Subject: Single-use cargo glider for resupply

Hello,

We sell air-delivery equipment to army logistics units from a catalogue. They ask for an unpowered cargo glider that is dropped from an aircraft, steers itself to a small outpost and is left where it lands. We expect to sell 100 a year. The works cost should stay under 15,000 euros each, autopilot included.

The load is 320 kg, in twelve boxes of 400 x 300 x 200 mm. Two people put them in from above, before the glider goes to the aircraft. Loaded, it may weigh 520 kg at most.

In the aircraft it runs on a roller floor, in a lane that takes a skid 1,219 mm (48 in) wide. The lane's side guides are 25 mm high. Above them the stowed glider may be up to 1,400 mm wide, and it may be up to 4.6 m long. Some customers will carry it stowed under a helicopter, on a sling.

Nobody can touch it once it leaves. The aircraft's static line gives one pull of up to 1.4 kN, and from there the glider has to make itself ready to fly.

It is released at up to 6,500 m, after standing at -20 °C, and should reach 60 km in still air. It has to open and steer at up to 60 m/s, and take 3 g in the pull-out. It should come down within 100 m of a set point, on open level ground 500 m long, with the boxes' contents fit for use. The boxes are packed for airdrop.

Please send us a proposal that a shop could build at this volume.

Regards

**Design reasoning**

**1. What the drop asks of the airframe**

I budget 130 kg for the empty glider, so 450 kg loaded. At 3 g I load each wing with 6.8 kN, which covers 462 kg (2 x 6,800 / 3 / 9.81). I size the moving parts for 69 m/s, 15% above the brief.

Reaching 60 km from 6.5 km needs a glide ratio of 9.2, so drag may be at most 4,415 / 9.2 = 480 N. That calls for slender wings: 7.1 m span and 429 mm chord.

**2. Getting 7.1 m of span into the lane**

- One straight wing turned over the body would stow 7.1 m long, against 4.6 m allowed.
- Wings plugged on by hand are ruled out, since nobody can reach the glider after release.
- Two wings that fold aft, side by side on the body, stow in 4.12 m.

The pivots stand 830 mm apart. The fold stops at 88 degrees because at 90 the ailerons would overlap by about 39 mm. At 88 they clear each other by 90 mm, and the leading edges measure 1,217 mm across the tips.

**3. A strut under each wing**

A cantilever wing would bring 6.8 kN x 1.54 m = 10.5 kN m to its pivot. That is over 1,100 MPa in an 80 x 40 x 3 mm tube. A strut 1,515 mm out leaves only the overhang: 2.13 N/mm x 1,620² / 2 = 2.8 kN m.

The bare 6061-T6 tube would still see 304 MPa, above its yield of about 276. A bonded 4 mm doubler above and below brings that to 176 MPa through the bolt holes.

The strut pulls with about 17.4 kN (6.9 kN / sin 23.4°), and I take 18. Its 65 x 15 mm bar stays under 150 MPa at the lower knee, bending included.

**4. One fold axis, held at roof and floor**

The strut's foot sits on the fold axis, so the strut swings with the wing. A GE 12 spherical bearing lets it turn and tilt.

The spars push inward with 16.5 kN and the struts pull outward with the same. A 10 mm plate of 7075 joins the two pivots over the roof. A steel tie and a 15 mm 7075 beam join the feet across the floor. The plywood is spared both forces.

**5. Opening against the air**

At 69 m/s I estimate 255 N m of air load and 25 of friction. A motor would need a large reducer, for one stroke in its life. A gas spring gives 2,500 N x 164 mm = 410 N m with the wing open, and about 350 at -20 °C.

It is damped over its whole stroke and hardest over the last 40 mm, because the glued wedge at the wing's root takes the blow of the stop. The stop is a 12 mm pad of hard polyurethane: soft rubber would let the wing stand too far forward and upset the balance. A sprung pin drops 9 mm into a socket as a back-up.

**6. One pull frees both wings**

Two separate catches could open one wing alone. Here a toe on each folded wing presses on the bar of a single latch, and a 6 mm pin holds the latch's tail down. The static line draws that pin and takes it away. The wings then throw the latch up.

**7. A box that needs no moulds**

Moulded shells would need large tools for 100 gliders a year. The cost aim decides for flat plywood on spruce longerons of 35 x 35 mm. Only the panels of the boat tail and the curved skins are bent, hot, over forms.

The bay is 1,542 mm long and 646 mm wide between gussets, for boxes two abreast, three in a row and two high. The rest is blocked out, to keep the load's middle at its station. Boxes go in through the front lid in the roof with the wings open, and slide aft; the rear lid is for blocking and strapping them. Each wing is then pushed back with up to 190 N at its tip (2,850 N x 200 mm / 3 m, nearly half-way through the fold).

**8. Landing on the belly**

A parachute that lowers 450 kg at 6 m/s needs about 250 m² of canopy (drag coefficient 0.8), with its cost and room. I land on the skid board instead. A laser range finder times the flare, and the load lies on two 35 mm layers of paper honeycomb. The lower one is level with the rigid strut beam, and alone would leave the middle boxes little cushioning. The upper one runs over the lower pads and the beam alike, and is by itself meant to take 2.4 kJ, or 3.9 m/s of sink for 320 kg.

The price is speed. With 2.95 m² of wing and a lift coefficient of 1.2 it touches down at about 45 m/s, and slides some 260 m at a friction of 0.4.

The skid board has its full width over 790 mm. Its middle part, as wide as the body, is 1,200 mm long and backs the floor under all three rows of boxes. At 790 mm, nearly all the floor under the front row would hang 18 mm above the ground.

**9. Steering with one type of servo**

Ailerons, elevators and rudders each have a 7 N m servo and a pushrod. Estimated need against rated torque at 69 m/s:

- aileron 5.8 of 5.9 N m
- rudder 6.2 of 6.9 N m
- elevator 3.2 of 6.1 N m

Six stalled servos draw 24 A through a 25 A fuse, from one 22.2 V battery. Each aileron lead runs behind the spar to a plug at the root, then in a slack loop into the deck. Tail leads run inside the tailplane.

**Making**

- Panels, frames, fins: plywood, routed. Ribs and flat lower skins: plywood, laser-cut.
- Edges and control surfaces: spruce, mostly run on a moulder. Longerons: sawn spruce. Posts under the wing plate: sawn ash.
- Wing plate, shoes, latch, beam: 7075, laser-cut, then drilled or reamed.
- Main spars: sawn 6061 tube. Main struts: 6061 plate, cut and bent.
- Pivot pins, drive posts, lock pins and sockets: turned 42CrMo4.
- Bought: gas springs, servos, bearings, bushes, rings, straps, honeycomb, electronics apart from the power board.

**Assembly and service**

1. Bolt the tie to the floor; glue up longerons, walls, frames and sides with the top open.
2. Bolt on the finished tail and screw on the nose.
3. Glue in the tray and the rear deck.
4. Bolt in the strut feet, then fit the skid board, which covers their bolt heads.
5. Fit pads, straps and gas springs; glue on the front decks.
6. Screw down the wing plate, built on the bench with pivots and latch.
7. Fit battery and boards through the hatch in the rear deck.
8. Hang the wings, add jury struts and stops, and test the opening.
9. Load, balance, fold, and push in the release pin. On the ground a screw also holds each folded wing; it must be moved to its parking hole before flight, or the wing stays shut.

**Check against the brief**

- 320 kg in twelve boxes, loaded by two people: to be tested. The bay has the room, but on two layers of honeycomb the last boxes must be tipped past the gas springs with about 9 mm to spare, and the strength is unproven.
- 520 kg loaded: not shown yet. The budget gives 450 kg, but a tally of the pieces comes nearer 472, only 9% under the limit and without the load's blocking, so the first one must be weighed with it.
- Skid 1,219 mm wide: met.
- 1,400 mm above the guides: met, 1,253 mm over the fins' bolt heads, or about 1,350 with both rudders turned fully out; the fins start 39 mm above the rollers. The limp webbing loops under the tail must be tied up there.
- 4.6 m stowed: met, 4.12 m.
- Sling: to be tested. Rings are rated 8 and 10 kN, but the wood around them needs a proof load. The rear corner rings lie under the folded wings, so a ring on the centre line serves instead.
- One pull of 1.4 kN: to be tested; I expect 220 to 720 N.
- Opening at -20 °C and 60 m/s: to be tested. In that cold I expect about 300 N m with the wing folded and 350 with it open, against at most 280 at 69 m/s.
- Steering at 60 m/s: to be tested. The aileron has almost no margin at 69 m/s, and needs about 4.4 N m at 60. The battery must feed the servos in that test after standing at -20 °C.
- 3 g: to be tested. The spar has a factor of 1.5 on yield at 462 kg, which is just under the tally; the glued joints are unproven.
- 60 km from 6,500 m: to be tested; I expect a glide ratio of 12 or more.
- Within 100 m, on 500 m of ground: to be tested. The slide runs from about 205 m at a friction of 0.5 to 345 m at 0.3, so the aim point has to be worked out for the ground at hand.
- Contents fit for use: to be tested. If the upper honeycomb takes its full 2.4 kJ, the load sees at least 22 g (2.4 kJ / 35 mm), and nearer 31, since paper honeycomb crushes by only some 70%. What the packed boxes bear must be asked of the buyer. That layer also lies between the middle boxes and the strut beam, and the skid board backs the floor under all three rows (3 x 400 = 1,200 mm). The upper layer and the skid's longer middle cost 3.7 kg (1.2 + 2.5) and shift the balance 2 to 3 mm forward, which is made up when the load is balanced.
- 100 a year: open until the shop hours and the time in each jig are added up, against one glider every two and a half working days. The processes need bending forms and jigs, but no moulds.
- 15,000 euros: not costed. Plywood without moulds, one servo type, gas springs and plain struts serve it, but bought parts and labour must be priced before I can promise it.

design.py (build123d, millimetres) builds the pieces and their assembly, and ends with product, the parts list, where each made piece names the folder of its shop programs. Its other words: bodies: what moves as one, the first standing still; joins: how the copies of a body hold; joints: a tree, each at 0 in the pose drawn; stops: copies that meet at the end of a range; loops: pins that close a linkage; springs: their two ends; cables: drawn only; order: each copy with the way it comes from, and how far; show: about six seconds of the product at work; stands: false if it is held, hung or bolted down; mounted: what a wall, door or bench holds; carries: the load of its use; yearly: how many are made in a year; spec: the ratings, loads, sizes and flows of such a product; drives: what moves each axis; tools: tool points with their payload; balances: it walks, flies, swims or balances. Part 1 of 4:

FILE: design.py
"""Single-use plywood cargo glider with folding, strut-braced wings and twin fins."""

from dataclasses import dataclass, field, replace
from functools import cache
from math import acos, asin, atan, atan2, cos, degrees, hypot, radians, sin, sqrt, tan
from types import SimpleNamespace

from build123d import *


# Sizes run from the nose seam (y = 0) and the underside of the floor (z = 0); +x is the port wing.
hang = 140
glue_gap = 0.1
relief_d = 6.4  # the router's relief in a square notch
ply = 6  # sides, decks, lids, gussets, ribs

# Cargo box
half_width, height = 370, 610
mid = height / 2
floor_t, wall_t, frame_t, former_t = 12, 9, 18, 12
box_end, floor_lap = 1765, 40
cargo_y = 780  # the middle of the load, which is packed or blocked out to fill the bay from wall to wall
cargo_end = 2 * cargo_y - wall_t
floor_pad_w = 640  # honeycomb: a lower layer level with the strut beam, and an upper one over both that takes 2.4 kJ of the load's sink at touchdown
inside, rail_top = half_width - ply, height - ply
rail = 35  # longerons and uprights
rail_x, rail_low, rail_high = inside - rail / 2, floor_t + rail, rail_top - rail
upright_ys = (340, 1400)
bridge_l, bridge_h = 300, 30
gusset_w, gusset_h = 140, 120
batten_h = 18
front_lid, rear_lid = (110, 590), (1285, cargo_end + 4)
lid_screw_edge, lid_gap = 35, 0.5
loom_z, loom_d = 537, 16  # the cable way through uprights and bulkhead
skid_w, skid_l, skid_t, skid_front = 1219, 790, 18, 560  # 48 inch skid of the container delivery system
skid_core_l = 1200  # the skid's middle part, as wide as the body, backs the floor under all three rows of boxes
skid_screws = [(x, y) for x in (-290, 290) for y in range(255, 1306, 175)]
skid_pocket, skid_rib = (255, 165, 11), 20  # lightening pockets under the floor
sling_at, sling_plate_d, sling_plate_t, sling_lean = (578, 540), 90, 4, 30  # the front sling rings, on the sides
corner_ring_y = 1712  # the rear corner rings serve with the wings open
backing_size = (30, 70, 10)
centre_ring_y = cargo_end + wall_t + backing_size[1] / 2  # the rear sling leg of the folded glider stands between its wings
side_screws = [(24, rail_top - rail / 2), (sling_at[0], rail_low - rail / 2)]
ring_wire, ring_half, ring_leg, clip_t, clip_holes = 6, 17, 32, 2.5, (-20, 20)
cargo_ring_x, front_ring_offset, rear_ring_offset = 342, 230, 170
aerial_y, aerial_h, aerial_holes = 47, 122, (-14, 14)

# Nose
nose_l, nose_r, nose_panel_t = 130, 120, 9
nose_wall, nose_foot, nose_foot_h, nose_lip = 16, 55, 32, 18
nose_screw_in, nose_screw_x, nose_screw_z = 36, 180, 130

# Air data: total pressure from the middle of the nose, static pressure from both sides, height for the flare from a laser
pitot_d, pitot_wall, pitot_l, static_d, static_l, hose_way = 3, 0.5, 40, 6, 20, 8
hose_at, sensor_y = (300, loom_z - 5), 1660
ranger_size, ranger_window = (32, 22, 35), (26, 14)

# Boat tail and tail cone: all four faces close in at one angle
knee_y, knee_r, taper = 1930, 700, 16
slope, skin_in = tan(radians(taper)), ply / cos(radians(taper))
knee_run = knee_r * tan(radians(taper / 2))
stern_y, cone_front, cone_end = 2420, 2425, 2910
cleat, cleat_l = 20, 300
cleat_mitre = degrees(atan(sqrt(2) * slope))
mid_frame_y = stern_y - frame_t - cleat_l - former_t
window_half, window_sill, window_top = 150, -10, 80
tail_bolts = [(x, z) for x in (-172, 172) for z in (-105, 105)]
bay_hatch_l, bay_hatch_w, bay_hatch_along, bay_hatch_ledge = 270, 320, 236, 16
tail_dowels, tail_dowel_d, tail_dowel_l = [(-185, 0), (185, 0)], 8, 30
switch_at = (130, -215)

# Wing, measured from its pivot: x along the span, y aft
span, pivot_x, pivot_y, fold_angle = 7100, 415, 845, 88
wing_root, wing_tip = -53, span / 2 - pivot_x
leading, leading_z, trailing, trailing_z, incidence = -84, 682, 345, 632, 4
skin_t, skin_front, skin_lap, lower_skin_l = 3, -54, 15, 355
upper_start, upper_rise = (-52.8, 704.7), 23
upper_legs = [15, (147, -31), 4, (997, -9.5), 100]
spar_w, spar_h, spar_wall, spar_z = 80, 40, 3, 666
# At 3 g the overhang bends the spar with 2.4 to 2.9 kN m at the strut, where a doubler above and one below keep it under 180 MPa
doubler_x, doubler_l, doubler_w, doubler_t, doubler_taper, doubler_tip = 1540, 1000, 70, 4, 350, 20
rear_spar_w, rear_spar_h, rear_spar_at = 12, 25, (190, 673.5)
panel_from, panel_to = wing_root + ply, wing_tip - ply
rib_bays, inner_bays = 13, 7
rib_pitch = (panel_to - panel_from - ply) / rib_bays
skin_joint = panel_from + ply / 2 + inner_bays * rib_pitch  # plywood is 2440 long
wedge_t = 18

# Wing root. At 3 g the spar presses on its pivot with 16.5 kN; at 69 m/s the air folds the wing aft with 125 to 255 N m, and friction adds 25.
plate_t, shoe_t, flange_t = 10, 10, 1.5
plate_top = height + plate_t
shoe_z = plate_top + flange_t
block_z = shoe_z + shoe_t
block_l, block_h, block_sink = 70, spar_z - block_z, 2
plug_size = (92, 72, 33.5)  # bedded in filled epoxy, which takes up the play of the raw tube
shelf, shelf_back = 32, 1268
front_band, rear_band, tongue_w, tongue_end = (635, 668), (970, 1010), 28, 1100
plate_bolt_ys = (650, 780, 980, 1190)
pivot_d, bush_d, bush_l, bush_flange = 25, 28, 15, 35
pivot_flange, pivot_flange_t = 64, 8
pivot_screws = [Vector(24, 0).rotate(Axis.Z, angle) for angle in range(30, 360, 60)]
pivot_bore, pivot_recess, thrust_t, end_play = 9, (17, 5), 1.5, 0.1  # a bolt, fast in the spar, runs down through the pin; its nut under the plate sets the end play
root_screws = [(x, y) for x in (-24, 24) for y in (-28, 28)]
shoe_edge, shoe_tail = 27, 408
stop_y, stop_l, stop_w, stop_h, pad_t, stop_screws = 200, 84, 20, 16, 12, (-28, 0, 28)
pad_grade = "polyurethane, 90 Shore A"  # hard, since the pad sets the wing's sweep against the gas spring and takes the blow of the opening
stop_x = pad_t + stop_w / 2
wing_lead_at, deck_lead_at = (162, 672), (190, 690)  # the aileron lead's socket in the root and its grommet in the deck
thread_depth, thread_runout = 17, 4  # of a blind M6

# Wing lock: a greased, sprung pin in the shoe's tail rides on the plate until the wing is open, and drops into a socket
lock_at, lock_d, lock_play, lock_depth, lock_lift, lock_seat, lock_stem = (-106, 370), 12, 0.15, 9, 10.5, 6, 6
lock_follow = 5  # the pin stands on the socket's floor with its nuts this far off the block, so it stays down when air loads lift the shoe's tail
lock_block_in, lock_block_w, lock_screws = 14, 35, [(30, 0), (105, 0)]
lock_spring_d, lock_spring_wire, lock_spring_l, lock_spring_free = 9, 0.8, 24, 37
socket_d, socket_bore, socket_depth, socket_flange_d, socket_flange, track_w = 32, 26, lock_depth, 36, 5, 24
socket_shift = 4.5  # toward the stop: the pad gives 6 mm before the pin meets the socket's far wall
socket_at = Vector(pivot_x, pivot_y) + Vector(*lock_at) + Vector(lock_at[1], -lock_at[0]).normalized() * socket_shift
sensor_d, sensor_l, sensor_gap = 12, 35, 0.8
safety_at, safety_parked = (-70, 335), (160, sum(front_band) / 2)  # on the ground a screw holds the folded shoe to the plate; for flight it is parked
safety_hole = Vector(*safety_at).rotate(Axis.Z, fold_angle) + Vector(pivot_x, pivot_y)

# Release: a toe on each folded shoe presses on the bar of one latch with 970 N, and would throw it up; a pin over the latch's tail holds it down with 260 N.
# The carrier's static line draws that pin with 220 to 720 N of its 1.4 kN, and takes pin and lanyard away with it
latch_y, latch_z, latch_t, latch_play, latch_swing = 697, 664, 10, 0.25, 32
latch_pivot_d, latch_pivot_l, latch_bar_d, latch_bar_l, latch_bar_aft, latch_boss = 10, 35, 12, 100, 14, 12
latch_bar_z = plate_top + latch_bar_d / 2
toe_face, toe_w, toe_tip, toe_shank = latch_y + latch_bar_aft - latch_bar_d / 2 - 0.5, 15, 32, (62, 80)  # where the folded shoe has them
cheek_t, cheek_screws = 12, (-33, -9)
cheek_x = (latch_t + cheek_t) / 2 + latch_play
guide_y, guide_size, guide_screws = 995, (40, 20, 28), (-12, 12)
release_d, release_z, release_nose, release_barrel, release_free, release_out = 6, plate_top + 18, 33, 35, 14, 35
fairlead_y, rope_d, rope_end = 1085, 3, (45, 1240)

# Wing opener: 2500 N on 164 mm of lever give 410 N m open (350 at -20 C), and 3400 N on 103 mm give 350 N m folded.
# Damped over its whole stroke, and hardest at the end to spare the glued root wedge, it takes 1.5 s in still air, and the wing meets its pad with about 4 J
lever_r, lever_angle, lever_spare, lever_tip = 200, 151, 4, 20  # with the stop block off, the wing swings on until the spring is slack, 2 degrees or so
post_d, post_stud, post_stud_l, post_thread_l = 24, 12, 30, 13
gas_tube_d, gas_rod_d, gas_tube_l, gas_rod_l = 28, 14, 385, 375
gas_damping, gas_end_damping, gas_end_l = 12, 50, 40  # kN s/m along the stroke and at its end, and the length over which it rises
eye_d, eye_t, eye_play = 10, 10, 0.2
anchor_x, anchor_y, anchor_end, anchor_sink, gas_z = rail_x - rail, 245, 18, 4.2, rail_top - rail / 2
anchor_l = anchor_y + anchor_end - wall_t
lever_at = Vector(lever_r, 0).rotate(Axis.Z, lever_angle)
eye_room = eye_t + 2 * eye_play
post_l = shoe_z - gas_z - eye_room / 2

# Struts: 18 kN each at 3 g, which with the bending of the knees is 145 MPa
strut_w, strut_t, strut_r, strut_knee, strut_top_knee, strut_bolt_x, strut_end = 65, 15, 90, 45, 1478, 1515, 1548
tie_w, tie_t, tie_over, fork_play = 60, 3, 24, 1
fork_gap = strut_t + 2 * fork_play
beam_h = rail - tie_t - fork_gap
tie_bolt_xs = (-270, -90, 90, 270)
bearing_d, bearing_w, bearing_l, bearing_ball, bearing_shoulder = 22, 7, 10, 18, 19  # spherical plain bearing GE 12
bearing_seat, ream_stock, drill_point = (strut_t + bearing_w) / 2, 0.3, 118
strut_pad_l, strut_pad_w, strut_pad_t, pad_screws = 66, 70, 10, (-22, 22)
insert_l, insert_w, insert_h = 80, 70, 20
strut_pad_z = spar_z - doubler_t - strut_pad_t
strut_low, strut_high = floor_t + tie_t + fork_play, strut_pad_z - strut_t
strut_angle = degrees(atan2(strut_high - strut_low, strut_top_knee - strut_knee))
low_run, high_run = ((strut_r + t) * tan(radians(strut_angle / 2)) for t in (strut_t, 0))
strut_legs = [strut_w / 2 + strut_knee - low_run, (strut_r, strut_angle), hypot(strut_high - strut_low, strut_top_knee - strut_knee) - low_run - high_run,
              (strut_r, -strut_angle), strut_end - strut_top_knee - high_run]
jury_x, jury_w, jury_t, jury_r, jury_tab, jury_hole, jury_pad_d, jury_pad_t = 686, 40, 5, 8, 32, 20, 20, 15
rivet_nut_d = 9
jury_top = spar_z - jury_pad_t
jury_foot = strut_low + (jury_x - strut_knee) * tan(radians(strut_angle)) + strut_t / cos(radians(strut_angle))
jury_bend = jury_r + jury_t
jury_legs = [jury_tab, (jury_r, -90), jury_top - jury_foot - jury_bend * (1 + tan(radians(45 - strut_angle / 2))), (jury_r, strut_angle - 90), jury_tab]
jury_bolt_x = jury_x - jury_bend - jury_hole

# Tail, measured from the tailplane's leading edge and middle plane
tail_y, tail_span, tail_chord, tail_t = 2500, 1219, 450, 48
tail_spar_y, tail_spar_w = 135, 76
tail_skin_y = tail_spar_y - tail_spar_w / 2
tail_legs = [219, (197, -9), 58]
tail_rib_xs = (90, 300, 470, tail_span / 2 - ply / 2)
tail_lead_at = (40, 188)
fin_t, fin_h, fin_front, fin_back, fin_clip = 12, 568, -5, 535, 135
angle_leg, angle_t, angle_l, angle_gauge, angle_holes = 45, 3, 76, 27, (-24, 24)
line_x, line_w, line_t, line_r, line_top, line_tab, line_hole = 20, 28, 2, 230, 205, 32, 16  # the webbing loops

# Control surfaces and their linkages
flap_chord, flap_t, flap_flat, flap_edge, flap_bevel, hinge_gap = 88, 10, 55, 3, 34, 1.5
aileron_x, aileron_l, aileron_hinges, aileron_horn = 2427, 1175, (-500, -167, 167, 500), -48
elevator_x, elevator_l, elevator_hinges, elevator_horn = 349, 508, (-200, 0, 200), 99
rudder_chord, rudder_clip, rudder_hinges = 110, 29, (-190, 0, 190)
hinge_d, hinge_l = 4.8, 30
horn_t, horn_aft, horn_h, horn_l, horn_foot, horn_r, horn_holes = 3, 30, 45, 38, 16, 3, (-11, 11)
horn_bolt = horn_t / 2 + horn_r + horn_foot / 2
arm_l, link_pin, clevis_l, clevis_w, rod_d, rod_in, long_link, short_link = 42, 4, 30, 10, 5, 20, 305, 226
servo_l, servo_w, servo_centre, servo_top, servo_lugs, servo_bottom, lug_t = 66, 30, 16, 8, 24, 66, 3.5  # giant-scale case
servo_holes = [(x, y) for x in (-39, 39) for y in (-8, 8)]
cradle_l, cradle_base, cradle_t = 92, 5, 12
rudder_cradle, lead_notch = (116, 44), (15, 7)
hatch_l, hatch_w, hatch_shift, hatch_ledge, slot_l = 118, 92, 32, 12, 52
hatch_screws = [(x, y) for x in (-53, 53) for y in (-30, 30)]
servo_deep = servo_w / 2 + cradle_base + skin_t
aileron_servo, elevator_servo, rudder_servo = (-274, flap_t / 2 - servo_deep), (-195.5, tail_t / 2 - servo_deep), (-274.5, 45.5)
rudder_horn = tail_t / 2 + servo_lugs
poses = {"aileron": {1: 12, -1: 2}, "elevator": {1: 5, -1: 5}, "rudder": {1: 0, -1: -30}}  # toward the horn's side
throws = {"aileron": 20, "elevator": 25, "rudder": 30}
servo_rated, servo_stall, servo_speed = 7, 16, 240  # N m and degrees a second; at 69 m/s and full throw an aileron needs 5.8 N m, a rudder 6.2, an elevator 3.2
gearing = {"aileron": (0.89, 1.39), "elevator": (0.88, 1.54), "rudder": (1.0, 2.1)}  # least and most turn of the arm to a turn of the surface
lead_loss = {"aileron": 0.05, "elevator": 0.01, "rudder": 0.01}  # of the voltage, at stall
servo_plug = (8, 9.5, 5)

# Avionics, on the tray
tray_w, tray_t, tray_y = 256, 9, 2250
tray_top = mid + window_sill + tray_t
battery_size, battery_at, battery_sink, battery_straps, battery_outlet = (46, 138, 28), (-92, 0), 3, (-40, 40), 60
autopilot_size, autopilot_at, foam_t = (50, 82, 16), (-20, -62), 5
compass_d, compass_h, compass_at = 54, 16, (88, -80)
radio_size, radio_at = (26, 46, 14), (28, -80)
airspeed_size, airspeed_at = (24, 28, 12), (88, -22)
tee_size, tee_at = (26, 8, 16), (0, -135)
board_size, board_at, spacer_h = (120, 80, 1.6), (30, 52), 6
board_holes = [(x, k * y) for x, y in ((-55, 35), (0, 21), (55, 35)) for k in (-1, 1)]
lead_sockets = [(x, y) for y in (-31, 31) for x in (-33, -11, 11, 33)]
power_socket, signal_socket = (-51, 0), (52, 0)
sockets = {"Lead": (13.8, 9.7, 9.7), "Power": (8.2, 15.6, 16), "Signal": (5.8, 32.4, 7)}
socket_spots = {"Lead": lead_sockets, "Power": [power_socket], "Signal": [signal_socket]}
socket_pins = {"Lead": (1.7, (3.96, 0, 3, 1)), "Power": (4.5, (0, 7.2, 1, 2)), "Signal": (0.95, (0, 2.5, 1, 12))}  # hole and grid: JST VH, XT60, JST XH


# ---------------------------------------------------------------- shapes that several pieces share

def at(origin, x=(1, 0, 0), z=(0, 0, 1)):
    return Plane(origin, x_dir=x, z_dir=z).location


def facing(origin, z):
    return Plane(origin, z_dir=z).location


def heading(angle):
    return Vector(cos(radians(angle)), sin(radians(angle)))


def walk(legs, thick, depth=0):
    """Start, middle, end and direction of each leg of a bent strip, at a depth above its underside. A leg is a length or (inner radius, angle)."""
    here, way, marks = Vector(0, depth), 0, []
    for leg in legs:
        if isinstance(leg, tuple):
            radius, turn = leg
            radius = radius + thick - depth if turn > 0 else -radius - depth
            points = [here + (heading(way + 90) - heading(way + 90 + turn * f)) * radius for f in (0, 0.5, 1)]
        else:
            turn, points = 0, [here + heading(way) * leg * f for f in (0, 0.5, 1)]
        marks.append((*points, way))
        here, way = points[2], way + turn
    return marks


def course(legs, thick, depth):
    return [Edge.make_three_point_arc(a, m, b) if isinstance(leg, tuple) else Edge.make_line(a, b) for leg, (a, m, b, _) in zip(legs, walk(legs, thick, depth))]


def strip(legs, thick):
    """The edge view of a bent strip, upright in XZ."""
    under, over = walk(legs, thick), walk(legs, thick, thick)
    ends = [Edge.make_line(under[0][0], over[0][0]), Edge.make_line(under[-1][2], over[-1][2])]
    return Plane.XZ * Face(Wire(course(legs, thick, 0) + course(legs, thick, thick) + ends))


def on_leg(legs, thick, index, along, across=0, depth=0):
    start, _, _, way = walk(legs, thick, depth)[index]
    spot = start + heading(way) * along
    return Location((spot.X, across, spot.Y), (0, -way, 0))


def bore(d, depth):
    """A blind hole from the current places down their z."""
    return Cylinder(d / 2, depth, align=(Align.CENTER, Align.CENTER, Align.MAX), mode=Mode.SUBTRACT)


def closed_in(y):
    """How far the boat tail's faces have closed in at a station behind the knee."""
    return (y - knee_y) * slope


def tail_legs_from(y):
    return [knee_y - knee_run - y, (knee_r - ply, taper), (stern_y - knee_y) / cos(radians(taper)) - knee_run]


def boat_outline(y, half, between):
    """The outline of a body panel that starts at station y, square to its sloping part. One that lies between the sides is narrower by their thickness."""
    legs = tail_legs_from(y)
    plane = Plane(on_leg(legs, ply, 2, 0))
    edge = []
    for k in range(5):
        turn = radians(taper * k / 4)
        edge.append((knee_r * sin(turn - radians(taper)), half - knee_r * (1 - cos(turn)) - between * (ply / cos(turn) + glue_gap)))
    end = (legs[2] + 1, edge[-1][1] - (legs[2] + 1) * sin(radians(taper)))
    with BuildSketch(plane) as outline:
        with BuildLine():
            Spline(edge, tangents=[(1, 0), (1, -sin(radians(taper)))])
            Polyline(edge[-1], end, (end[0], 0))
            Polyline(edge[0], (-stern_y, edge[0][1]), (-stern_y, 0))
            mirror(about=Plane.XZ)
        make_face()
    return outline.sketch


def notched_frame():
    """A cross wall of the cargo box, notched for the four longerons."""
    half = (rail_top - floor_t) / 2
    with BuildSketch() as wall:
        Rectangle(2 * inside, 2 * half)
        with GridLocations(2 * inside, 2 * half, 2, 2):
            Rectangle(2 * (rail + glue_gap), 2 * (rail + glue_gap), mode=Mode.SUBTRACT)
        with GridLocations(2 * (inside - rail + 2), 2 * (half - rail + 2), 2, 2):
            Circle(relief_d / 2, mode=Mode.SUBTRACT)
    return wall.sketch


def bevelled_outlines(y, thick, skins):
    """Front and rear outline of a frame inside so many skins of the boat tail."""
    inset = [closed_in(y + z) + skins * skin_in + 1.5 * glue_gap for z in (0, thick)]
    return [Face.make_rect(2 * (half_width - i), 2 * (mid - i), Plane.XY.offset(z)) for i, z in zip(inset, (0, thick))]


def lid_screws(lid):
    return [lid[0] + lid_screw_edge, sum(lid) / 2, lid[1] - lid_screw_edge]


def lever_slots(width):
    """The curved ways of both drive posts; the front end is the stop of the folded wing."""
    play = degrees((width - post_d) / 2 / lever_r) if width < post_d + 3 else 0
    with BuildSketch() as slots:
        with BuildLine(mode=Mode.PRIVATE) as way:
            CenterArc((pivot_x, pivot_y), lever_r, lever_angle - lever_spare, fold_angle + lever_spare - play)
        SlotArc(way.edge(), width)
        mirror(about=Plane.YZ)
    return slots.sketch


def on_shoe(x, y):
    """The point of the shoe that lies here when the wing is folded."""
    return Vector(x - pivot_x, y - pivot_y).rotate(Axis.Z, -fold_angle)


def blind_thread():
    """An M6 from the current places down their z, with the drill's run-out under it."""
    bore(6, thread_depth)
    bore(5, thread_depth + thread_runout)


UPPER = Pos(*upper_start) * Rot(0, 0, upper_rise)  # the upper skin, in the wing's section
LOWER = Pos(skin_front, trailing_z + (trailing - skin_front) * tan(radians(incidence))) * Rot(0, 0, -incidence)
wing_flat = (trailing - skin_front) / cos(radians(incidence))


def on_upper(index, along, depth):
    start, _, _, way = walk(upper_legs, skin_t, depth)[index]
    return (UPPER * Pos(start + heading(way) * along)).position


def on_lower(along, depth):
    return (LOWER * Pos(along, depth)).position


def wing_nose():
    """Two tangent arcs from the foremost point to each skin."""
    nose, arcs = Vector(leading, leading_z), []
    for end, way in ((on_upper(0, 0, skin_t), heading(upper_rise)), (on_lower(0, 0), heading(-incidence))):
        corner = end + way * ((leading - end.X) / way.X)
        sides = [(corner - end).length, (end - nose).length, (nose - corner).length]
        knee = (nose * sides[0] + corner * sides[1] + end * sides[2]) / sum(sides)
        arcs += [Edge.make_tangent_arc(nose, corner - nose, knee), Edge.make_tangent_arc(end, -way, knee)]
    return arcs


def trailing_corners():
    """The blunt trailing edge, square to the flat underside."""
    top, way = on_upper(4, upper_legs[4], skin_t), heading(upper_rise + upper_legs[1][1] + upper_legs[3][1])
    bottom, along = on_lower(wing_flat, 0), heading(-incidence)
    return top + way * ((bottom - top).dot(along) / way.dot(along)), bottom


def wing_section():
    top, bottom = trailing_corners()
    lines = [Edge.make_line(a, b) for a, b in ((on_upper(4, 0, skin_t), top), (top, bottom), (bottom, on_lower(0, 0)))]
    return Face(Wire([*wing_nose(), *(UPPER * e for e in course(upper_legs[:4], skin_t, skin_t)), *lines]))


def wing_room(start, end):
    """What the skins enclose, between two stations of the chord."""
    corners = [on_upper(4, upper_legs[4], -glue_gap), on_lower(lower_skin_l, skin_t + glue_gap), on_lower(0, skin_t + glue_gap), on_upper(0, 0, -glue_gap)]
    room = Face(Wire([*(UPPER * e for e in course(upper_legs, skin_t, -glue_gap)), *(Edge.make_line(a, b) for a, b in zip(corners, corners[1:]))]))
    return room & Face.make_rect(end - start, 2 * height, Plane(((start + end) / 2, height, 0)))


rib_end = on_lower(lower_skin_l - skin_lap, 0).X


def on_tail_skin(along, depth):
    """A point on the sloping rear of the tailplane's upper skin, in its section."""
    start, _, _, way = walk(tail_legs, skin_t, depth)[2]
    return start + heading(way) * along + Vector(tail_skin_y, tail_t / 2 - skin_t)


tail_fall = -tail_legs[1][1]
tail_edge_half = on_tail_skin(0, skin_t).Y - (tail_chord - on_tail_skin(0, skin_t).X) * tan(radians(tail_fall))


def cone_half(half, y, skins):
    return half - closed_in(y) - skins * skin_in


cone_l = (cone_end - cone_front) / cos(radians(taper))
cone_angle_along = (tail_y + tail_spar_y - angle_gauge * sin(radians(taper)) - cone_front) / cos(radians(taper))
CONE_SIDE = at((cone_half(half_width, cone_front, 1), cone_front, mid), heading(90 + taper), heading(taper))
cone_bolts = [(CONE_SIDE * Pos(cone_angle_along + s, 0, angle_gauge)).position for s in angle_holes]
tail_through = [(k * x, y) for k in (1, -1) for x, y in [*((p.X, p.Y - tail_y) for p in cone_bolts), *((tail_span / 2 - angle_gauge, tail_spar_y + s) for s in angle_holes)]]
elevator_hatch = (elevator_x - elevator_horn - hatch_shift, tail_chord + hinge_gap + elevator_servo[0] - servo_centre)
rudder_bay = (tail_span / 2 + fin_t / 2 - rudder_servo[1], fin_back + hinge_gap + rudder_servo[0] - servo_centre)
bay_hatch_screws = [(x * (bay_hatch_l - bay_hatch_ledge) / 2, y * (bay_hatch_w / 2 - 30)) for x in (-1, 1) for y in (-1, 0, 1)]
nose_screws = [(s * (half_width - nose_screw_in), k * nose_screw_z) for s in (-1, 1) for k in (-1, 1)] + [(k * nose_screw_x, s * (mid - nose_screw_in)) for s in (-1, 1) for k in (-1, 1)]
wall_mid = (floor_t + rail_top) / 2
front_rail_l, rear_rail_l = pivot_y - tie_w / 2, box_end - pivot_y - tie_w / 2
cargo_ring_ys = [centre + k * offset for centre, offset in ((front_rail_l / 2, front_ring_offset), (box_end - rear_rail_l / 2, rear_ring_offset)) for k in (-1, 1)]
floor_pads = {"Front floor pad": (wall_t, front_rail_l), "Rear floor pad": (pivot_y + tie_w / 2, cargo_end)}

line_front = stern_y + frame_t
line_back = tail_y + tail_chord + 1.5
line_low = line_r + line_t - hang
line_crest = mid + tail_edge_half - 1.5 * tan(radians(tail_fall)) - 2 * tan(radians(45 - tail_fall / 2))
line_legs = [line_top - line_low, (line_r, 90), line_back - line_front - line_t - 2 * line_r, (line_r, 90), line_crest - line_low, (2, 90 - tail_fall), line_tab]
LINE = at((0, line_front, line_top), (0, 0, -1), (0, 1, 0))


# ---------------------------------------------------------------- cargo box

@cache
def make_floor():
    """Underside up; the belly panel laps into the rebate."""
    with BuildPart() as floor:
        with BuildSketch():
            Rectangle(2 * inside, box_end + floor_lap, align=(Align.CENTER, Align.MIN))
            with Locations((0, sensor_y)):
                SlotOverall(*ranger_window, mode=Mode.SUBTRACT)
        extrude(amount=-floor_t)
        with Locations((0, box_end)):
            Box(2 * inside, floor_lap, ply, align=(Align.CENTER, Align.MIN, Align.MAX), mode=Mode.SUBTRACT)
        with Locations(*[(x, pivot_y) for x in tie_bolt_xs]):
            CounterSinkHole(6.6 / 2, 13.6 / 2, counter_sink_angle=90)
        with Locations(*[facing((x, y, -floor_t), (0, 0, -1)) for x, y in skid_screws]):
            CounterSinkHole(5.5 / 2, 10.2 / 2, counter_sink_angle=90)
    return floor.part


@cache
def make_port_side():
    """Outer face down, y toward the belly."""
    with BuildPart() as side:
        extrude(strip(tail_legs_from(0), ply), amount=height, both=True)
        extrude(boat_outline(0, mid, between=False), amount=stern_y, both=True, mode=Mode.INTERSECT)
        with BuildSketch():
            with Locations((pivot_y, mid - floor_t - rail / 2)):
                Rectangle(tie_w + 4 * glue_gap, rail + 4 * glue_gap)
            for spots, d in (([sling_at], 12.5), (side_screws, 5.8), ([(sensor_y, mid)], static_d + glue_gap)):
                with Locations(*[(y, mid - z) for y, z in spots]):
                    Circle(d / 2)
        extrude(amount=ply, mode=Mode.SUBTRACT)
    return side.part


@cache
def make_starboard_side():
    return mirror(make_port_side(), Plane.XZ)


@cache
def make_belly_panel():
    with BuildPart() as panel:
        extrude(strip(tail_legs_from(box_end), ply), amount=half_width, both=True)
        extrude(boat_outline(box_end, half_width, between=True), amount=stern_y, both=True, mode=Mode.INTERSECT)
    return panel.part


@cache
def make_rear_deck():
    legs = tail_legs_from(rear_lid[1])
    with BuildPart() as deck:
        extrude(strip(legs, ply), amount=half_width, both=True)
        extrude(boat_outline(rear_lid[1], half_width, between=True), amount=stern_y, both=True, mode=Mode.INTERSECT)
        with Locations(*[(corner_ring_y + s - rear_lid[1], k * rail_x) for s in clip_holes for k in (-1, 1)], *[(centre_ring_y + s - rear_lid[1], 0) for s in clip_holes]):
            Hole(6.6 / 2)
        with BuildSketch(on_leg(legs, ply, 2, 0)):
            with Locations((bay_hatch_along, 0)):
                RectangleRounded(bay_hatch_l + 2 * lid_gap, bay_hatch_w + 2 * lid_gap, 20 + lid_gap)
            with Locations(switch_at):
                Circle(12.5 / 2)
        extrude(amount=ply, both=True, mode=Mode.SUBTRACT)
    return deck.part


@cache
def make_bay_hatch():
    with BuildPart() as hatch:
        with BuildSketch():
            RectangleRounded(bay_hatch_l, bay_hatch_w, 20)
            with Locations(*bay_hatch_screws):
                Circle(3.2 / 2, mode=Mode.SUBTRACT)
        extrude(amount=ply)
    return hatch.part


@cache
def make_bay_hatch_frame():
    with BuildPart() as frame:
        with BuildSketch():
            RectangleRounded(bay_hatch_l + 24, bay_hatch_w + 40, 20)
            RectangleRounded(bay_hatch_l - 2 * bay_hatch_ledge, bay_hatch_w - 2 * bay_hatch_ledge, 10, mode=Mode.SUBTRACT)
            with Locations(*bay_hatch_screws):
                Circle(2 / 2, mode=Mode.SUBTRACT)
        extrude(amount=former_t)
    return frame.part


@cache
def make_nose_deck():
    with BuildPart() as deck:
        with BuildSketch():
            Rectangle(2 * inside, front_lid[0], align=(Align.CENTER, Align.MIN))
            with Locations((0, aerial_y)):
                Circle(10 / 2, mode=Mode.SUBTRACT)
            with Locations(*[(x, aerial_y) for x in aerial_holes]):
                Circle(4.5 / 2, mode=Mode.SUBTRACT)
        extrude(amount=ply)
    return deck.part


@cache
def make_wing_deck():
    with BuildPart() as deck:
        with BuildSketch():
            with Locations((0, front_lid[1])):
                Rectangle(2 * inside, rear_lid[0] - front_lid[1], align=(Align.CENTER, Align.MIN))
            add(lever_slots(post_d + 6), mode=Mode.SUBTRACT)
            for spots, d in (([(rail_x, y) for y in plate_bolt_ys] + [safety_parked], 8.5), ([(socket_at.X, socket_at.Y)], socket_flange_d + 1), ([deck_lead_at], 12)):
                with Locations(*[(k * x, y) for k in (-1, 1) for x, y in spots]):
                    Circle(d / 2, mode=Mode.SUBTRACT)
        extrude(amount=ply)
    return deck.part


def cargo_lid(lid):
    with BuildPart() as cover:
        with BuildSketch():
            RectangleRounded(2 * (inside - lid_gap), lid[1] - lid[0] - 2 * lid_gap, 3)
        extrude(amount=-ply)
        with Locations(*[(k * rail_x, y - sum(lid) / 2) for k in (-1, 1) for y in lid_screws(lid)]):
            CounterSinkHole(4.5 / 2, 8.2 / 2, counter_sink_angle=90)
    return cover.part


@cache
def make_front_lid():
    return cargo_lid(front_lid)


@cache
def make_rear_lid():
    return cargo_lid(rear_lid)


@cache
def make_skid_board():
    core_y = cargo_y - skid_front - skid_l / 2
    with BuildPart() as skid:
        with BuildSketch():
            RectangleRounded(skid_w, skid_l, 6)
            with Locations((0, core_y)):
                RectangleRounded(2 * half_width, skid_core_l, 6)
        extrude(amount=-skid_t)
        with Locations(*[(x, y - skid_front - skid_l / 2) for x, y in skid_screws]):
            bore(3.2, 15)
        with BuildSketch():
            with Locations((0, core_y)), GridLocations(skid_pocket[0] + skid_rib, skid_pocket[1] + skid_rib, 2, 6):
                RectangleRounded(*skid_pocket[:2], 25)
        extrude(amount=-skid_pocket[2], mode=Mode.SUBTRACT)
    return skid.part


@cache
def make_front_frame():
    """The bay's front wall: the load bears on one face, and the nose's honeycomb on the other."""
    with BuildPart() as frame:
        extrude(notched_frame(), amount=-wall_t)
        with Locations((-hose_at[0], hose_at[1] - wall_mid)):
            Hole(hose_way / 2)
        with Locations(*[(x, z + mid - wall_mid) for x, z in nose_screws]):
            CounterSinkHole(5.5 / 2, 10.2 / 2, counter_sink_angle=90)
    return frame.part


@cache
def make_cargo_bulkhead():
    with BuildPart() as wall:
        extrude(notched_frame(), amount=-wall_t)
        with Locations((-rail_x, loom_z - wall_mid), (rail_x, loom_z - wall_mid)):
            Hole(loom_d / 2)
        with Locations((0, 25)), GridLocations(160, 150, 4, 3):
            Hole(90 / 2)
    return wall.part


@cache
def make_upper_longeron():
    """Along y from the nose seam, top face at z = 0."""
    with BuildPart() as longeron:
        Box(rail, box_end, rail, align=(Align.CENTER, Align.MIN, Align.MAX))
        with Locations(*[(0, y) for y in plate_bolt_ys]):
            Hole(10 / 2)
        with Locations(*[(0, corner_ring_y + s) for s in clip_holes]):
            Hole(6.6 / 2)
        with Locations(facing((0, side_screws[0][0], -rail / 2), (1, 0, 0))):
            Hole(3.8 / 2)
        with Locations(*[(0, y) for lid in (front_lid, rear_lid) for y in lid_screws(lid)]):
            bore(2.5, 25)
    return longeron.part


def lower_longeron(length, ring_offset, side_screw=0):
    """Alike at both ends, so that it fits either side."""
    with BuildPart() as longeron:
        Box(rail, length, rail, align=(Align.CENTER, Align.CENTER, Align.MAX))
        with Locations(*[(cargo_ring_x - rail_x, k * ring_offset + s) for k in (-1, 1) for s in clip_holes]):
            bore(3.8, 31)
        if side_screw:
            with Locations(*[facing((0, k * side_screw, -rail / 2), (1, 0, 0)) for k in (-1, 1)]):
                Hole(3.8 / 2)
    return longeron.part


@cache
def make_front_longeron():
    return lower_longeron(front_rail_l, front_ring_offset, side_screws[1][0] - front_rail_l / 2)


@cache
def make_rear_longeron():
    return lower_longeron(rear_rail_l, rear_ring_offset)


def post(length):
    with BuildPart() as upright:
        Box(rail, rail, length, align=(Align.CENTER, Align.CENTER, Align.MAX))
        with Locations(facing((0, 0, loom_z - rail_high), (0, 1, 0))):
            Hole(loom_d / 2)
    return upright.part


@cache
def make_upright():
    return post(rail_high - rail_low)


@cache
def make_main_post():
    return post(rail_high - rail_low - bridge_h)


@cache
def make_bridge_block():
    """Splices the lower longerons over the strut beam."""
    with BuildPart() as block:
        Box(rail, bridge_l, bridge_h)
    return block.part


@cache
def make_deck_batten():
    with BuildPart() as batten:
        Box(2 * (inside - rail), rail, batten_h)
    return batten.part


@cache
def make_front_batten():
    """Lies between the anchor blocks."""
    with BuildPart() as batten:
        Box(2 * anchor_x - rail, rail, batten_h)
    return batten.part


@cache
def make_sling_batten():
    """Glued along the top of the cargo bulkhead, which takes the load of the middle sling ring."""
    with BuildPart() as batten:
        Box(2 * (inside - rail), backing_size[1], rail)
        with Locations(*[(0, s) for s in clip_holes]):
            Hole(6.6 / 2)
    return batten.part


@cache
def make_gusset():
    with BuildPart() as gusset:
        with BuildSketch():
            Polygon((-gusset_w / 2, 0), (gusset_w / 2, 0), (gusset_w / 2, rail), (rail / 2, gusset_h), (-rail / 2, gusset_h), (-gusset_w / 2, rail), align=None)
        extrude(amount=ply / 2, both=True)
    return gusset.part


@cache
def make_ring_backing():
    """Tapped for a sling ring's bolts, it spreads their load over the underside of the wood."""
    with BuildPart() as backing:
        Box(*backing_size, align=(Align.CENTER, Align.CENTER, Align.MAX))
        with Locations(*[(0, s) for s in clip_holes]):
            Hole(6 / 2)
    return backing.part


@cache
def make_sling_plate():
    """Glued on the side, it spreads the pull of the front sling ring's bolt."""
    return tube(sling_plate_d, 12.5, sling_plate_t)


# ---------------------------------------------------------------- nose

def nose_moulding(length, screw):
    """A hollow quarter round along z, x inward and y forward, mitred at both ends."""
    centre, inner, seat = Vector(nose_r, nose_l - nose_r), nose_r - nose_wall, nose_l - nose_panel_t
    foot = centre + heading(180 - degrees(asin((nose_foot_h - centre.Y) / inner))) * inner
    with BuildPart() as moulding:
        with BuildSketch():
            with BuildLine():
                Polyline(foot, (nose_foot, nose_foot_h), (nose_foot, 0), (0, 0), (0, centre.Y))
                RadiusArc((0, centre.Y), (nose_r, nose_l), nose_r)
                Polyline((nose_r, nose_l), (nose_r, seat), (nose_r + nose_lip, seat), (nose_r + nose_lip, centre.Y + inner), (nose_r, centre.Y + inner))
                RadiusArc(foot, (nose_r, centre.Y + inner), inner)
            make_face()
        extrude(amount=length / 2, both=True)
        for end in (-1, 1):
            split(bisect_by=Plane((0, 0, end * length / 2), z_dir=(-1, 0, -end)))
        with Locations(*[facing((nose_screw_in, 0, s), (0, -1, 0)) for s in (-screw, screw)]):
            bore(3.2, 27)
    return moulding.part


@cache
def make_long_nose_moulding():
    return nose_moulding(2 * half_width, nose_screw_x)


@cache
def make_short_nose_moulding():
    return nose_moulding(height, nose_screw_z)


@cache
def make_nose_panel():
    with BuildPart() as panel:
        with BuildSketch():
            Rectangle(2 * (half_width - nose_r), 2 * (mid - nose_r))
            Circle((pitot_d + glue_gap) / 2, mode=Mode.SUBTRACT)
        extrude(amount=-nose_panel_t)
    return panel.part


@cache
def make_crush_block():
    """The pitot tube's hose rises in the slot."""
    with BuildPart() as block:
        with BuildSketch():
            Rectangle(2 * (half_width - nose_r - nose_lip - 2), 2 * (mid - nose_r - nose_lip - 2))
            with Locations((0, -hose_way / 2)):
                Rectangle(hose_way, mid, align=(Align.CENTER, Align.MIN), mode=Mode.SUBTRACT)
        extrude(amount=nose_panel_t - nose_l)
    return block.part


def tube(outer, inner, length):
    with BuildPart() as piece:
        with BuildSketch():
            Circle(outer / 2)
            Circle(inner / 2, mode=Mode.SUBTRACT)
        extrude(amount=length)
    return piece.part


@cache
def make_pitot_tube():
    return tube(pitot_d, pitot_d - 2 * pitot_wall, pitot_l)


# ---------------------------------------------------------------- boat tail and tail cone

def tail_window():
    with BuildSketch() as window:
        with Locations((0, (window_sill + window_top) / 2)):
            RectangleRounded(2 * window_half, window_top - window_sill, 15)
        with Locations((0, window_sill - 60)):
            RectangleRounded(2 * window_half - 40, 60, 15)
    return window.sketch


@cache
def make_mid_frame():
    with BuildPart() as frame:
        loft(bevelled_outlines(mid_frame_y, former_t, 1), ruled=True)
        with BuildSketch():
            with Locations((0, window_sill - 115)):
                RectangleRounded(520, 150, 30)
            with Locations((0, window_sill + 100)):
                RectangleRounded(520, 200, 30)
        extrude(amount=former_t, mode=Mode.SUBTRACT)
    return frame.part


@cache
def make_stern_frame():
    with BuildPart() as frame:
        loft(bevelled_outlines(stern_y - frame_t, frame_t, 1), ruled=True)
        extrude(tail_window(), amount=frame_t, mode=Mode.SUBTRACT)
        with Locations(*tail_bolts):
            Hole(8.5 / 2)
        with Locations(*tail_dowels):
            Hole((tail_dowel_d + 0.2) / 2)
    return frame.part


@cache
def make_cone_frame():
    with BuildPart() as frame:
        loft(bevelled_outlines(stern_y, frame_t, 2), ruled=True)
        extrude(tail_window(), amount=frame_t, mode=Mode.SUBTRACT)
        with Locations(*tail_bolts):
            Hole(10 / 2)
        with Locations(*tail_dowels):
            Hole((tail_dowel_d + glue_gap) / 2)
        with Locations(*[(x, line_top - line_hole - mid, frame_t) for x in (-line_x, line_x)]):
            bore(2.9, 13)
    return frame.part


@cache
def make_corner_cleat():
    """Fills a corner between two sloping faces, so its section is a rhombus and both ends are mitred."""
    across, along = cleat / sqrt(2), cleat / sqrt(2) * cos(radians(cleat_mitre))
    half = (cleat_l / 2 - glue_gap) / cos(radians(cleat_mitre))
    with BuildPart() as piece:
        with BuildSketch():
            Polygon((along, 0), (0, across), (-along, 0), (0, -across), align=None)
        extrude(amount=cleat_l, both=True)
        for end in (-1, 1):
            split(bisect_by=Plane((0, 0, end * half), z_dir=(end * sin(radians(cleat_mitre)), 0, -end * cos(radians(cleat_mitre)))))
    return piece.part


def cone_outline(half, skins):
    front, back = (cone_half(half, y, skins) - (skins - 1) * glue_gap for y in (cone_front, cone_end))
    return Face(Wire.make_polygon([(0, -front), (cone_l, -back), (cone_l, back), (0, front)]))


@cache
def make_cone_side():
    """The tailplane passes through the long notch."""
    along = lambda y: (tail_y + y - cone_front + ply / 2 * sin(radians(taper))) / cos(radians(taper))
    knee, clear = tail_skin_y + tail_legs[0] + 15, 1.2
    with BuildPart() as side:
        with BuildSketch():
            add(cone_outline(mid, 1))
            with Locations((along(tail_skin_y), 0)):
                Ellipse(along(tail_skin_y) - along(-1.5 * clear), tail_t / 2 + clear, mode=Mode.SUBTRACT)
            edge = [(along(tail_skin_y), tail_t / 2 + clear), (along(knee), tail_t / 2 + clear), (along(tail_chord), tail_edge_half + clear)]
            Polygon(*[(x, -y) for x, y in edge], *edge[::-1], align=None, mode=Mode.SUBTRACT)
            with Locations(*[(cone_angle_along + s, k * (tail_t / 2 + angle_gauge)) for s in angle_holes for k in (-1, 1)]):
                Circle(6.6 / 2, mode=Mode.SUBTRACT)
        extrude(amount=ply / 2, both=True)
    return side.part


@cache
def make_cone_top():
    with BuildPart() as panel:
        extrude(cone_outline(half_width, 2), amount=ply)
    return panel.part


@cache
def make_cone_bottom():
    """The tail loops come out through the notch."""
    with BuildPart() as panel:
        with BuildSketch():
            add(cone_outline(half_width, 2))
            RectangleRounded(44, 2 * line_x + line_w + 16, 5, mode=Mode.SUBTRACT)
        extrude(amount=ply)
    return panel.part


@cache
def make_tail_loop():
    with BuildPart() as line:
        extrude(strip(line_legs, line_t), amount=line_w / 2, both=True)
        with Locations(on_leg(line_legs, line_t, 0, line_hole), on_leg(line_legs, line_t, 6, line_hole)):
            Hole(4.5 / 2, 2 * line_t)
    return line.part


# ---------------------------------------------------------------- wing root

@cache
def make_wing_plate():
    """Two bands carry the thrust of the spars round the drive posts' windows; the curved arms are the tracks on which the lock pins ride. Top face at z = 0."""
    edge, track, ledge, arm, web, spine, tab = pivot_x + shelf, hypot(*lock_at), inside - rail, 290, 300, 55, 95
    with BuildPart() as plate:
        with BuildSketch() as outline:
            with Locations((pivot_x, pivot_y)):
                Circle(track + track_w / 2)
                Circle(track - track_w / 2, mode=Mode.SUBTRACT)
            with Locations((0, rear_band[1])):
                Rectangle(arm, shelf_back, align=Align.MIN, mode=Mode.INTERSECT)
            Polygon((0, front_band[0]), (inside, front_band[0]), (inside, 727), (edge, pivot_y - 22), (edge, shelf_back), (ledge, shelf_back), (arm, 1240), (arm, 1180), (ledge, 1150), (ledge, 1050),
                    (arm, rear_band[1]), (tongue_w / 2, rear_band[1]), (tongue_w / 2, tongue_end), (0, tongue_end), align=None)
            Polygon((spine, front_band[1]), (web, front_band[1]), (web, 935), (265, rear_band[0]), (66, rear_band[0]), (48, 890), (48, 830), (tab, 810), (tab, 765), (spine, 740), align=None, mode=Mode.SUBTRACT)
            mirror(about=Plane.YZ)
            fillet(outline.vertices(), 8)
            add(lever_slots(post_d + 2), mode=Mode.SUBTRACT)
            with Locations((0, latch_y + latch_bar_aft + 5)):
                RectangleRounded(latch_t + 3, 2 * latch_boss + 10, 2, mode=Mode.SUBTRACT)
        extrude(amount=-plate_t)
        from_below = [(0, fairlead_y)]
        for k in (-1, 1):
            with Locations((k * pivot_x, pivot_y)):
                Hole(pivot_d / 2)
                with Locations(*pivot_screws):
                    Hole(6 / 2)
            for (x, y), d in (((socket_at.X, socket_at.Y), socket_d), ((safety_hole.X, safety_hole.Y), 8), (safety_parked, 8)):
                with Locations((k * x, y)):
                    Hole(d / 2)
            with Locations(*[(k * rail_x, y) for y in plate_bolt_ys]):
                CounterSinkHole(8.5 / 2, 18 / 2, counter_sink_angle=90)
            from_below += [(k * (pivot_x + stop_x), pivot_y + stop_y + s) for s in stop_screws] + [(k * cheek_x, latch_y + s) for s in cheek_screws]
        with Locations(*[facing((x, y, -plate_t), (0, 0, -1)) for x, y in from_below + [(x, guide_y) for x in guide_screws]]):
            CounterSinkHole(6.6 / 2, 13.6 / 2, counter_sink_angle=90)
    return plate.part


@cache
def make_port_shoe():
    """The wing's root lever: the gas spring pushes its arm, and its tail carries the lock and the toe that the latch holds. Underside at z = 0."""
    notch, seat = (stop_y - stop_l / 2 - 8, stop_y + stop_l / 2 + 8), (block_l / 2 + 2, spar_w / 2 + 2)
    heel, arm = lock_at[0] - lock_block_in, lever_at.X - lever_tip
    toe = [on_shoe(x, y) for x, y in ((toe_shank[0], toe_face), (toe_tip, toe_face), (toe_tip + 6, toe_face - toe_w), (toe_shank[1], toe_face - toe_w), (toe_shank[1], toe_face + 40))]
    with BuildPart() as shoe:
        with BuildSketch() as outline:
            Polygon((wing_root, leading), (-block_l / 2, leading), (seat[0], -seat[1]), seat, (shoe_edge, 70), (shoe_edge, notch[0]), (0, notch[0]), (0, notch[1]), (shoe_edge, notch[1]),
                    (shoe_edge, shoe_tail), (wing_root, shoe_tail - 4), (heel, lock_at[1] + lock_block_w / 2), (heel, toe[0].Y), *toe, (wing_root, 290), (wing_root, 140),
                    (arm, lever_at.Y + lever_tip), (arm, lever_at.Y - lever_tip), (wing_root, 20), align=None)
            fillet(outline.vertices(), 5)
            with Locations((-13, 305)):
                SlotOverall(84, 42, rotation=90, mode=Mode.SUBTRACT)
        extrude(amount=shoe_t)
        for spots, d in (([(0, 0)], bush_d), ([lever_at], post_stud + 0.1), ([lock_at], lock_d), ([safety_at], 9), ([Vector(*lock_at) + Vector(*s) for s in lock_screws], 6)):
            with Locations(*spots):
                Hole(d / 2)
        with Locations(*[facing((x, y, 0), (0, 0, -1)) for x, y in root_screws]):
            CounterSinkHole(8.5 / 2, 18 / 2, counter_sink_angle=90)
    return shoe.part


@cache
def make_starboard_shoe():
    return mirror(make_port_shoe(), Plane.XZ)


@cache
def make_pivot_block():
    """Its four threads take the spar's bolts from above and the shoe's screws from below."""
    with BuildPart() as block:
        Box(block_l, spar_w, block_h, align=(Align.CENTER, Align.CENTER, Align.MIN))
        with Locations((0, 0, block_h)):
            CounterBoreHole(bush_d / 2, (bush_flange + 1) / 2, block_sink)
            with Locations(*root_screws):
                Hole(8 / 2)
    return block.part


pin_d, pin_l = pivot_d - 0.04, spar_z - 1 - height


@cache
def make_pivot_pin():
    """A hollow stub axle whose flange is screwed under the wing plate at z = 0."""
    r, way, recess, floor = pin_d / 2, pivot_bore / 2, pivot_recess[0] / 2, pin_l - pivot_recess[1]
    with BuildPart() as pin:
        with BuildSketch(Plane.XZ):
            Polygon((way, -pivot_flange_t), (pivot_flange / 2, -pivot_flange_t), (pivot_flange / 2, 0), (r, 0), (r, pin_l - 1.5), (r - 1.5, pin_l), (recess, pin_l), (recess, floor), (way, floor), align=None)
        revolve(axis=Axis.Z)
        with Locations(*[facing((s.X, s.Y, -pivot_flange_t), (0, 0, -1)) for s in pivot_screws]):
            CounterSinkHole(6.6 / 2, 13.6 / 2, counter_sink_angle=90)
    return pin.part


post_journal, post_end = eye_d - 0.04, post_l + eye_room + post_thread_l


@cache
def make_drive_post():
    """A nut on its stud draws its shoulder, at z = 0, against the shoe's underside; the gas spring's eye turns on the journal below the deck."""
    body, stud, journal, shoulder = post_d / 2, post_stud / 2, post_journal / 2, -post_l - eye_room
    with BuildPart() as post:
        with BuildSketch(Plane.XZ):
            Polygon((0, -post_end), (3, -post_end), (4, 1 - post_end), (4, shoulder), (journal, shoulder), (journal, -post_l), (body - 2, -post_l), (body, 2 - post_l), (body, 0),
                    (stud, 0), (stud, post_stud_l - 1.5), (stud - 1.5, post_stud_l), (0, post_stud_l), align=None)
        revolve(axis=Axis.Z)
    return post.part


@cache
def make_anchor_block():
    """Glued along the upper longeron and butted on the front wall; its fork takes the gas spring's eye. Top face at z = 0."""
    with BuildPart() as anchor:
        with Locations((0, anchor_end)):
            Box(rail, anchor_l, rail, align=(Align.CENTER, Align.MAX, Align.MAX))
        CounterBoreHole((eye_d + 0.1) / 2, 19 / 2, anchor_sink)
        with Locations((0, -eye_d - 3, -rail / 2)):
            Box(rail, anchor_l, eye_room, align=(Align.CENTER, Align.MIN, Align.CENTER), mode=Mode.SUBTRACT)
    return anchor.part


@cache
def make_stop_block():
    with BuildPart() as block:
        Box(stop_w, stop_l, stop_h)
        with Locations(*[(0, s) for s in stop_screws]):
            Hole(6 / 2)
    return block.part

@cache
def make_stop_pad():
    with BuildPart() as pad:
        Box(stop_h, stop_l, pad_t)
    return pad.part


lock_body = lock_depth + flange_t + shoe_t + lock_seat
lock_thread_l = 13
lock_stem_l = lock_block_w - lock_seat + lock_follow + lock_thread_l - 2


@cache
def make_lock_block():
    """Guides the lock pin, and stiffens the shoe's tail."""
    with BuildPart() as block:
        with Locations((-lock_block_in, 0)):
            Box(shoe_edge - lock_at[0] + lock_block_in, lock_block_w, lock_block_w, align=(Align.MIN, Align.CENTER, Align.MIN))
        with Locations(facing((0, 0, 0), (0, 0, -1))):
            bore(lock_d, lock_seat + lock_lift)
            bore(lock_spring_d + 0.5, lock_seat + lock_spring_l)
        with Locations((0, 0), *lock_screws):
            Hole(6.6 / 2)
    return block.part


@cache
def make_lock_pin():
    r, stem, top = (lock_d - lock_play) / 2, lock_stem / 2, lock_body + lock_stem_l
    with BuildPart() as pin:
        with BuildSketch(Plane.XZ):
            Polygon((0, 0), (r - 1, 0), (r, 1), (r, lock_body), (stem, lock_body), (stem, top - 0.7), (stem - 0.7, top), (0, top), align=None)
        revolve(axis=Axis.Z)
    return pin.part


@cache
def make_lock_spring():
    return tube(lock_spring_d, lock_spring_d - 2 * lock_spring_wire, lock_spring_l)


socket_seat = socket_d + 0.06


@cache
def make_lock_socket():
    """Pressed into the wing plate from below, top face at z = 0. The pin stands on its floor, over the proximity switch that is sunk in it."""
    r, mouth, flange, foot, way = socket_seat / 2, socket_bore / 2, socket_flange_d / 2, -plate_t - socket_flange, sensor_d / 2
    with BuildPart() as socket:
        with BuildSketch(Plane.XZ):
            Polygon((way, foot), (flange, foot), (flange, -plate_t), (r, -plate_t), (r, -0.5), (r - 0.5, 0), (mouth, 0), (mouth, -socket_depth), (way, -socket_depth), align=None)
        revolve(axis=Axis.Z)
    return socket.part


@cache
def make_latch():
    """About its pivot, x aft and y up. Shut, its bar lies on the wing plate; thrown up, its nose does."""
    bar, nose_r, hub = (latch_bar_aft, latch_bar_z - latch_z), 7, latch_boss + 2
    nose = Vector(-25, plate_top + nose_r - latch_z).rotate(Axis.Z, -latch_swing)
    end, ledge, keel, waist = guide_y - guide_size[1] / 2 - latch_y - 4, release_z - release_d / 2 - latch_z, plate_top + 3 - latch_z, -19
    with BuildPart() as latch:
        with BuildSketch():
            Polygon((0, hub), (0, waist), (end - 50, waist), (end - 35, keel), (end, keel), (end, ledge), (end - 12, ledge), (end - 24, -4), align=None)
            Circle(hub)
            for spot, r in ((bar, latch_boss), (nose, nose_r)):
                SlotCenterPoint(Vector(spot) / 2, spot, 2 * r)
        extrude(amount=latch_t / 2, both=True)
        Hole((latch_pivot_d - 0.03) / 2)
        with Locations(bar):
            Hole((latch_bar_d - 0.03) / 2)
    return latch.part


@cache
def make_latch_cheek():
    """About the latch's pivot, x aft and y up; it leans aft over the latch's bar."""
    foot, front, back = plate_top - latch_z, cheek_screws[0] - 8, cheek_screws[1] + 10
    with BuildPart() as cheek:
        with BuildSketch() as outline:
            Polygon((front, foot), (back, foot), (back, foot + 15), (latch_boss, -latch_boss), (latch_boss, latch_boss), (-latch_boss, latch_boss), (front, foot + 26), align=None)
            fillet(outline.vertices().filter_by(lambda v: v.Y > foot), 8)
        extrude(amount=cheek_t / 2, both=True)
        Hole((latch_pivot_d + 0.1) / 2)
        with Locations(*[facing((s, foot, 0), (0, -1, 0)) for s in cheek_screws]):
            blind_thread()
    return cheek.part


@cache
def make_release_guide():
    with BuildPart() as guide:
        Box(*guide_size, align=(Align.CENTER, Align.CENTER, Align.MIN))
        with Locations(*[(x, 0) for x in guide_screws]):
            Hole(6 / 2)
        with Locations(facing((0, 0, release_z - plate_top), (0, 1, 0))):
            Hole((release_d + 0.2) / 2)
    return guide.part


# ---------------------------------------------------------------- struts

@cache
def make_strut_beam():
    """Its round ends clear the struts' knees as the wings fold."""
    with BuildPart() as beam:
        with BuildSketch():
            SlotCenterToCenter(2 * pivot_x, tie_w)
        extrude(amount=beam_h / 2, both=True)
        with GridLocations(2 * pivot_x, 0, 2, 1):
            Hole(12.1 / 2)
    return beam.part


@cache
def make_strut_tie():
    with BuildPart() as tie:
        Box(2 * (pivot_x + tie_over), tie_w, tie_t)
        with GridLocations(2 * pivot_x, 0, 2, 1):
            Hole(12.1 / 2)
        with Locations(*[(x, 0) for x in tie_bolt_xs]):
            Hole(6.6 / 2)
    return tie.part


@cache
def make_tie_packer():
    with BuildPart() as packer:
        Box(2 * half_width, tie_w, fork_gap)
        with Locations(*[(x, 0) for x in tie_bolt_xs]):
            Hole(20 / 2)  # the tie's nuts lie in these, clear of the cargo
    return packer.part


STRUT = Pos(-strut_w / 2, 0, strut_low)
JURY = Pos(jury_x - jury_bend - jury_tab, 0, jury_top - jury_t)
JURY_FOOT = on_leg(jury_legs, jury_t, 4, jury_hole) * Rot(180, 0, 0)


@cache
def make_main_strut():
    with BuildPart() as strut:
        extrude(strip(strut_legs, strut_t), amount=strut_w / 2, both=True)
        with BuildSketch():
            Rectangle(strut_w, 2 * strut_w)
            with Locations((strut_w / 2, 0)):
                Circle(strut_w / 2, mode=Mode.SUBTRACT)
        extrude(amount=strut_t, mode=Mode.SUBTRACT)
        with Locations((strut_w / 2, 0, strut_t)):
            bore(bearing_d, bearing_seat)
        with Locations((strut_w / 2, 0, strut_t - bearing_seat)):
            CounterSinkHole(bearing_shoulder / 2, (bearing_d - ream_stock) / 2, strut_t, drill_point)  # the strut lifts the bearing by this shoulder
        with Locations((strut_w / 2 + strut_bolt_x, 0, strut_high - strut_low)):
            Hole(12.5 / 2, 2 * strut_t)
        with Locations(STRUT.inverse() * JURY * JURY_FOOT):
            Hole(6 / 2, 3 * strut_t)
    return strut.part


@cache
def make_jury_strut():
    with BuildPart() as jury:
        extrude(strip(jury_legs, jury_t), amount=jury_w / 2, both=True)
        with Locations(Pos(jury_tab - jury_hole, 0), JURY_FOOT):
            Hole(6.6 / 2, 2 * jury_t)
    return jury.part


@cache
def make_jury_pad():
    return tube(jury_pad_d, rivet_nut_d + 1.5, jury_pad_t)


@cache
def make_strut_pad():
    """Underside up."""
    with BuildPart() as pad:
        Box(strut_pad_l, strut_pad_w, strut_pad_t, align=(Align.CENTER, Align.CENTER, Align.MAX))
        Hole(12.5 / 2)
        with Locations(*[(s, 0) for s in pad_screws]):
            CounterSinkHole(8.5 / 2, 18 / 2, counter_sink_angle=90)
    return pad.part


@cache
def make_spar_insert():
    """It is slid into the spar on a setting rod, screwed into its end, and drawn down at once by the pad's screws."""
    with BuildPart() as insert:
        Box(insert_l, insert_w, insert_h)
        Hole(12 / 2)
        with Locations(*[(s, 0) for s in pad_screws]):
            Hole(8 / 2)
        with Locations(facing((-insert_l / 2, insert_w / 4, 0), (-1, 0, 0))):
            blind_thread()
    return insert.part


# ---------------------------------------------------------------- wing panel

strut_holes = [([(strut_bolt_x, 0)], 13), ([(strut_bolt_x + s, 0) for s in pad_screws], 9)]


@cache
def make_main_spar():
    """Along x from the pivot, underside at z = 0."""
    with BuildPart() as spar:
        with BuildSketch(Plane.YZ.offset(panel_from)):
            with Locations((0, spar_h / 2)):
                Rectangle(spar_w, spar_h)
                Rectangle(spar_w - 2 * spar_wall, spar_h - 2 * spar_wall, mode=Mode.SUBTRACT)
        extrude(amount=panel_to - panel_from)
        with Locations((0, 0), *root_screws):
            Hole(8.1 / 2)
        for spots, d in (([(jury_bolt_x, 0)], rivet_nut_d), *strut_holes):
            with Locations(*spots):
                Hole(d / 2, spar_wall)
    return spar.part


@cache
def make_spar_doubler():
    """Along x from the pivot; the same strip is bonded above and below the spar."""
    end, shoulder = doubler_l / 2, doubler_l / 2 - doubler_taper
    edge = [(end, doubler_tip / 2), (shoulder, doubler_w / 2), (-shoulder, doubler_w / 2), (-end, doubler_tip / 2)]
    with BuildPart() as doubler:
        with BuildSketch():
            with Locations((doubler_x, 0)):
                Polygon(*edge, *[(-x, -y) for x, y in edge], align=None)
        extrude(amount=doubler_t)
        for spots, d in strut_holes:
            with Locations(*spots):
                Hole(d / 2)
    return doubler.part


@cache
def make_root_plug():
    with BuildPart() as plug:
        Box(*plug_size, align=(Align.CENTER, Align.CENTER, Align.MIN))
        with Locations((0, 0), *root_screws):
            Hole(8.5 / 2)
    return plug.part


@cache
def make_rear_spar():
    with BuildPart() as spar:
        Box(rear_spar_w, rear_spar_h, panel_to - panel_from)
    return spar.part
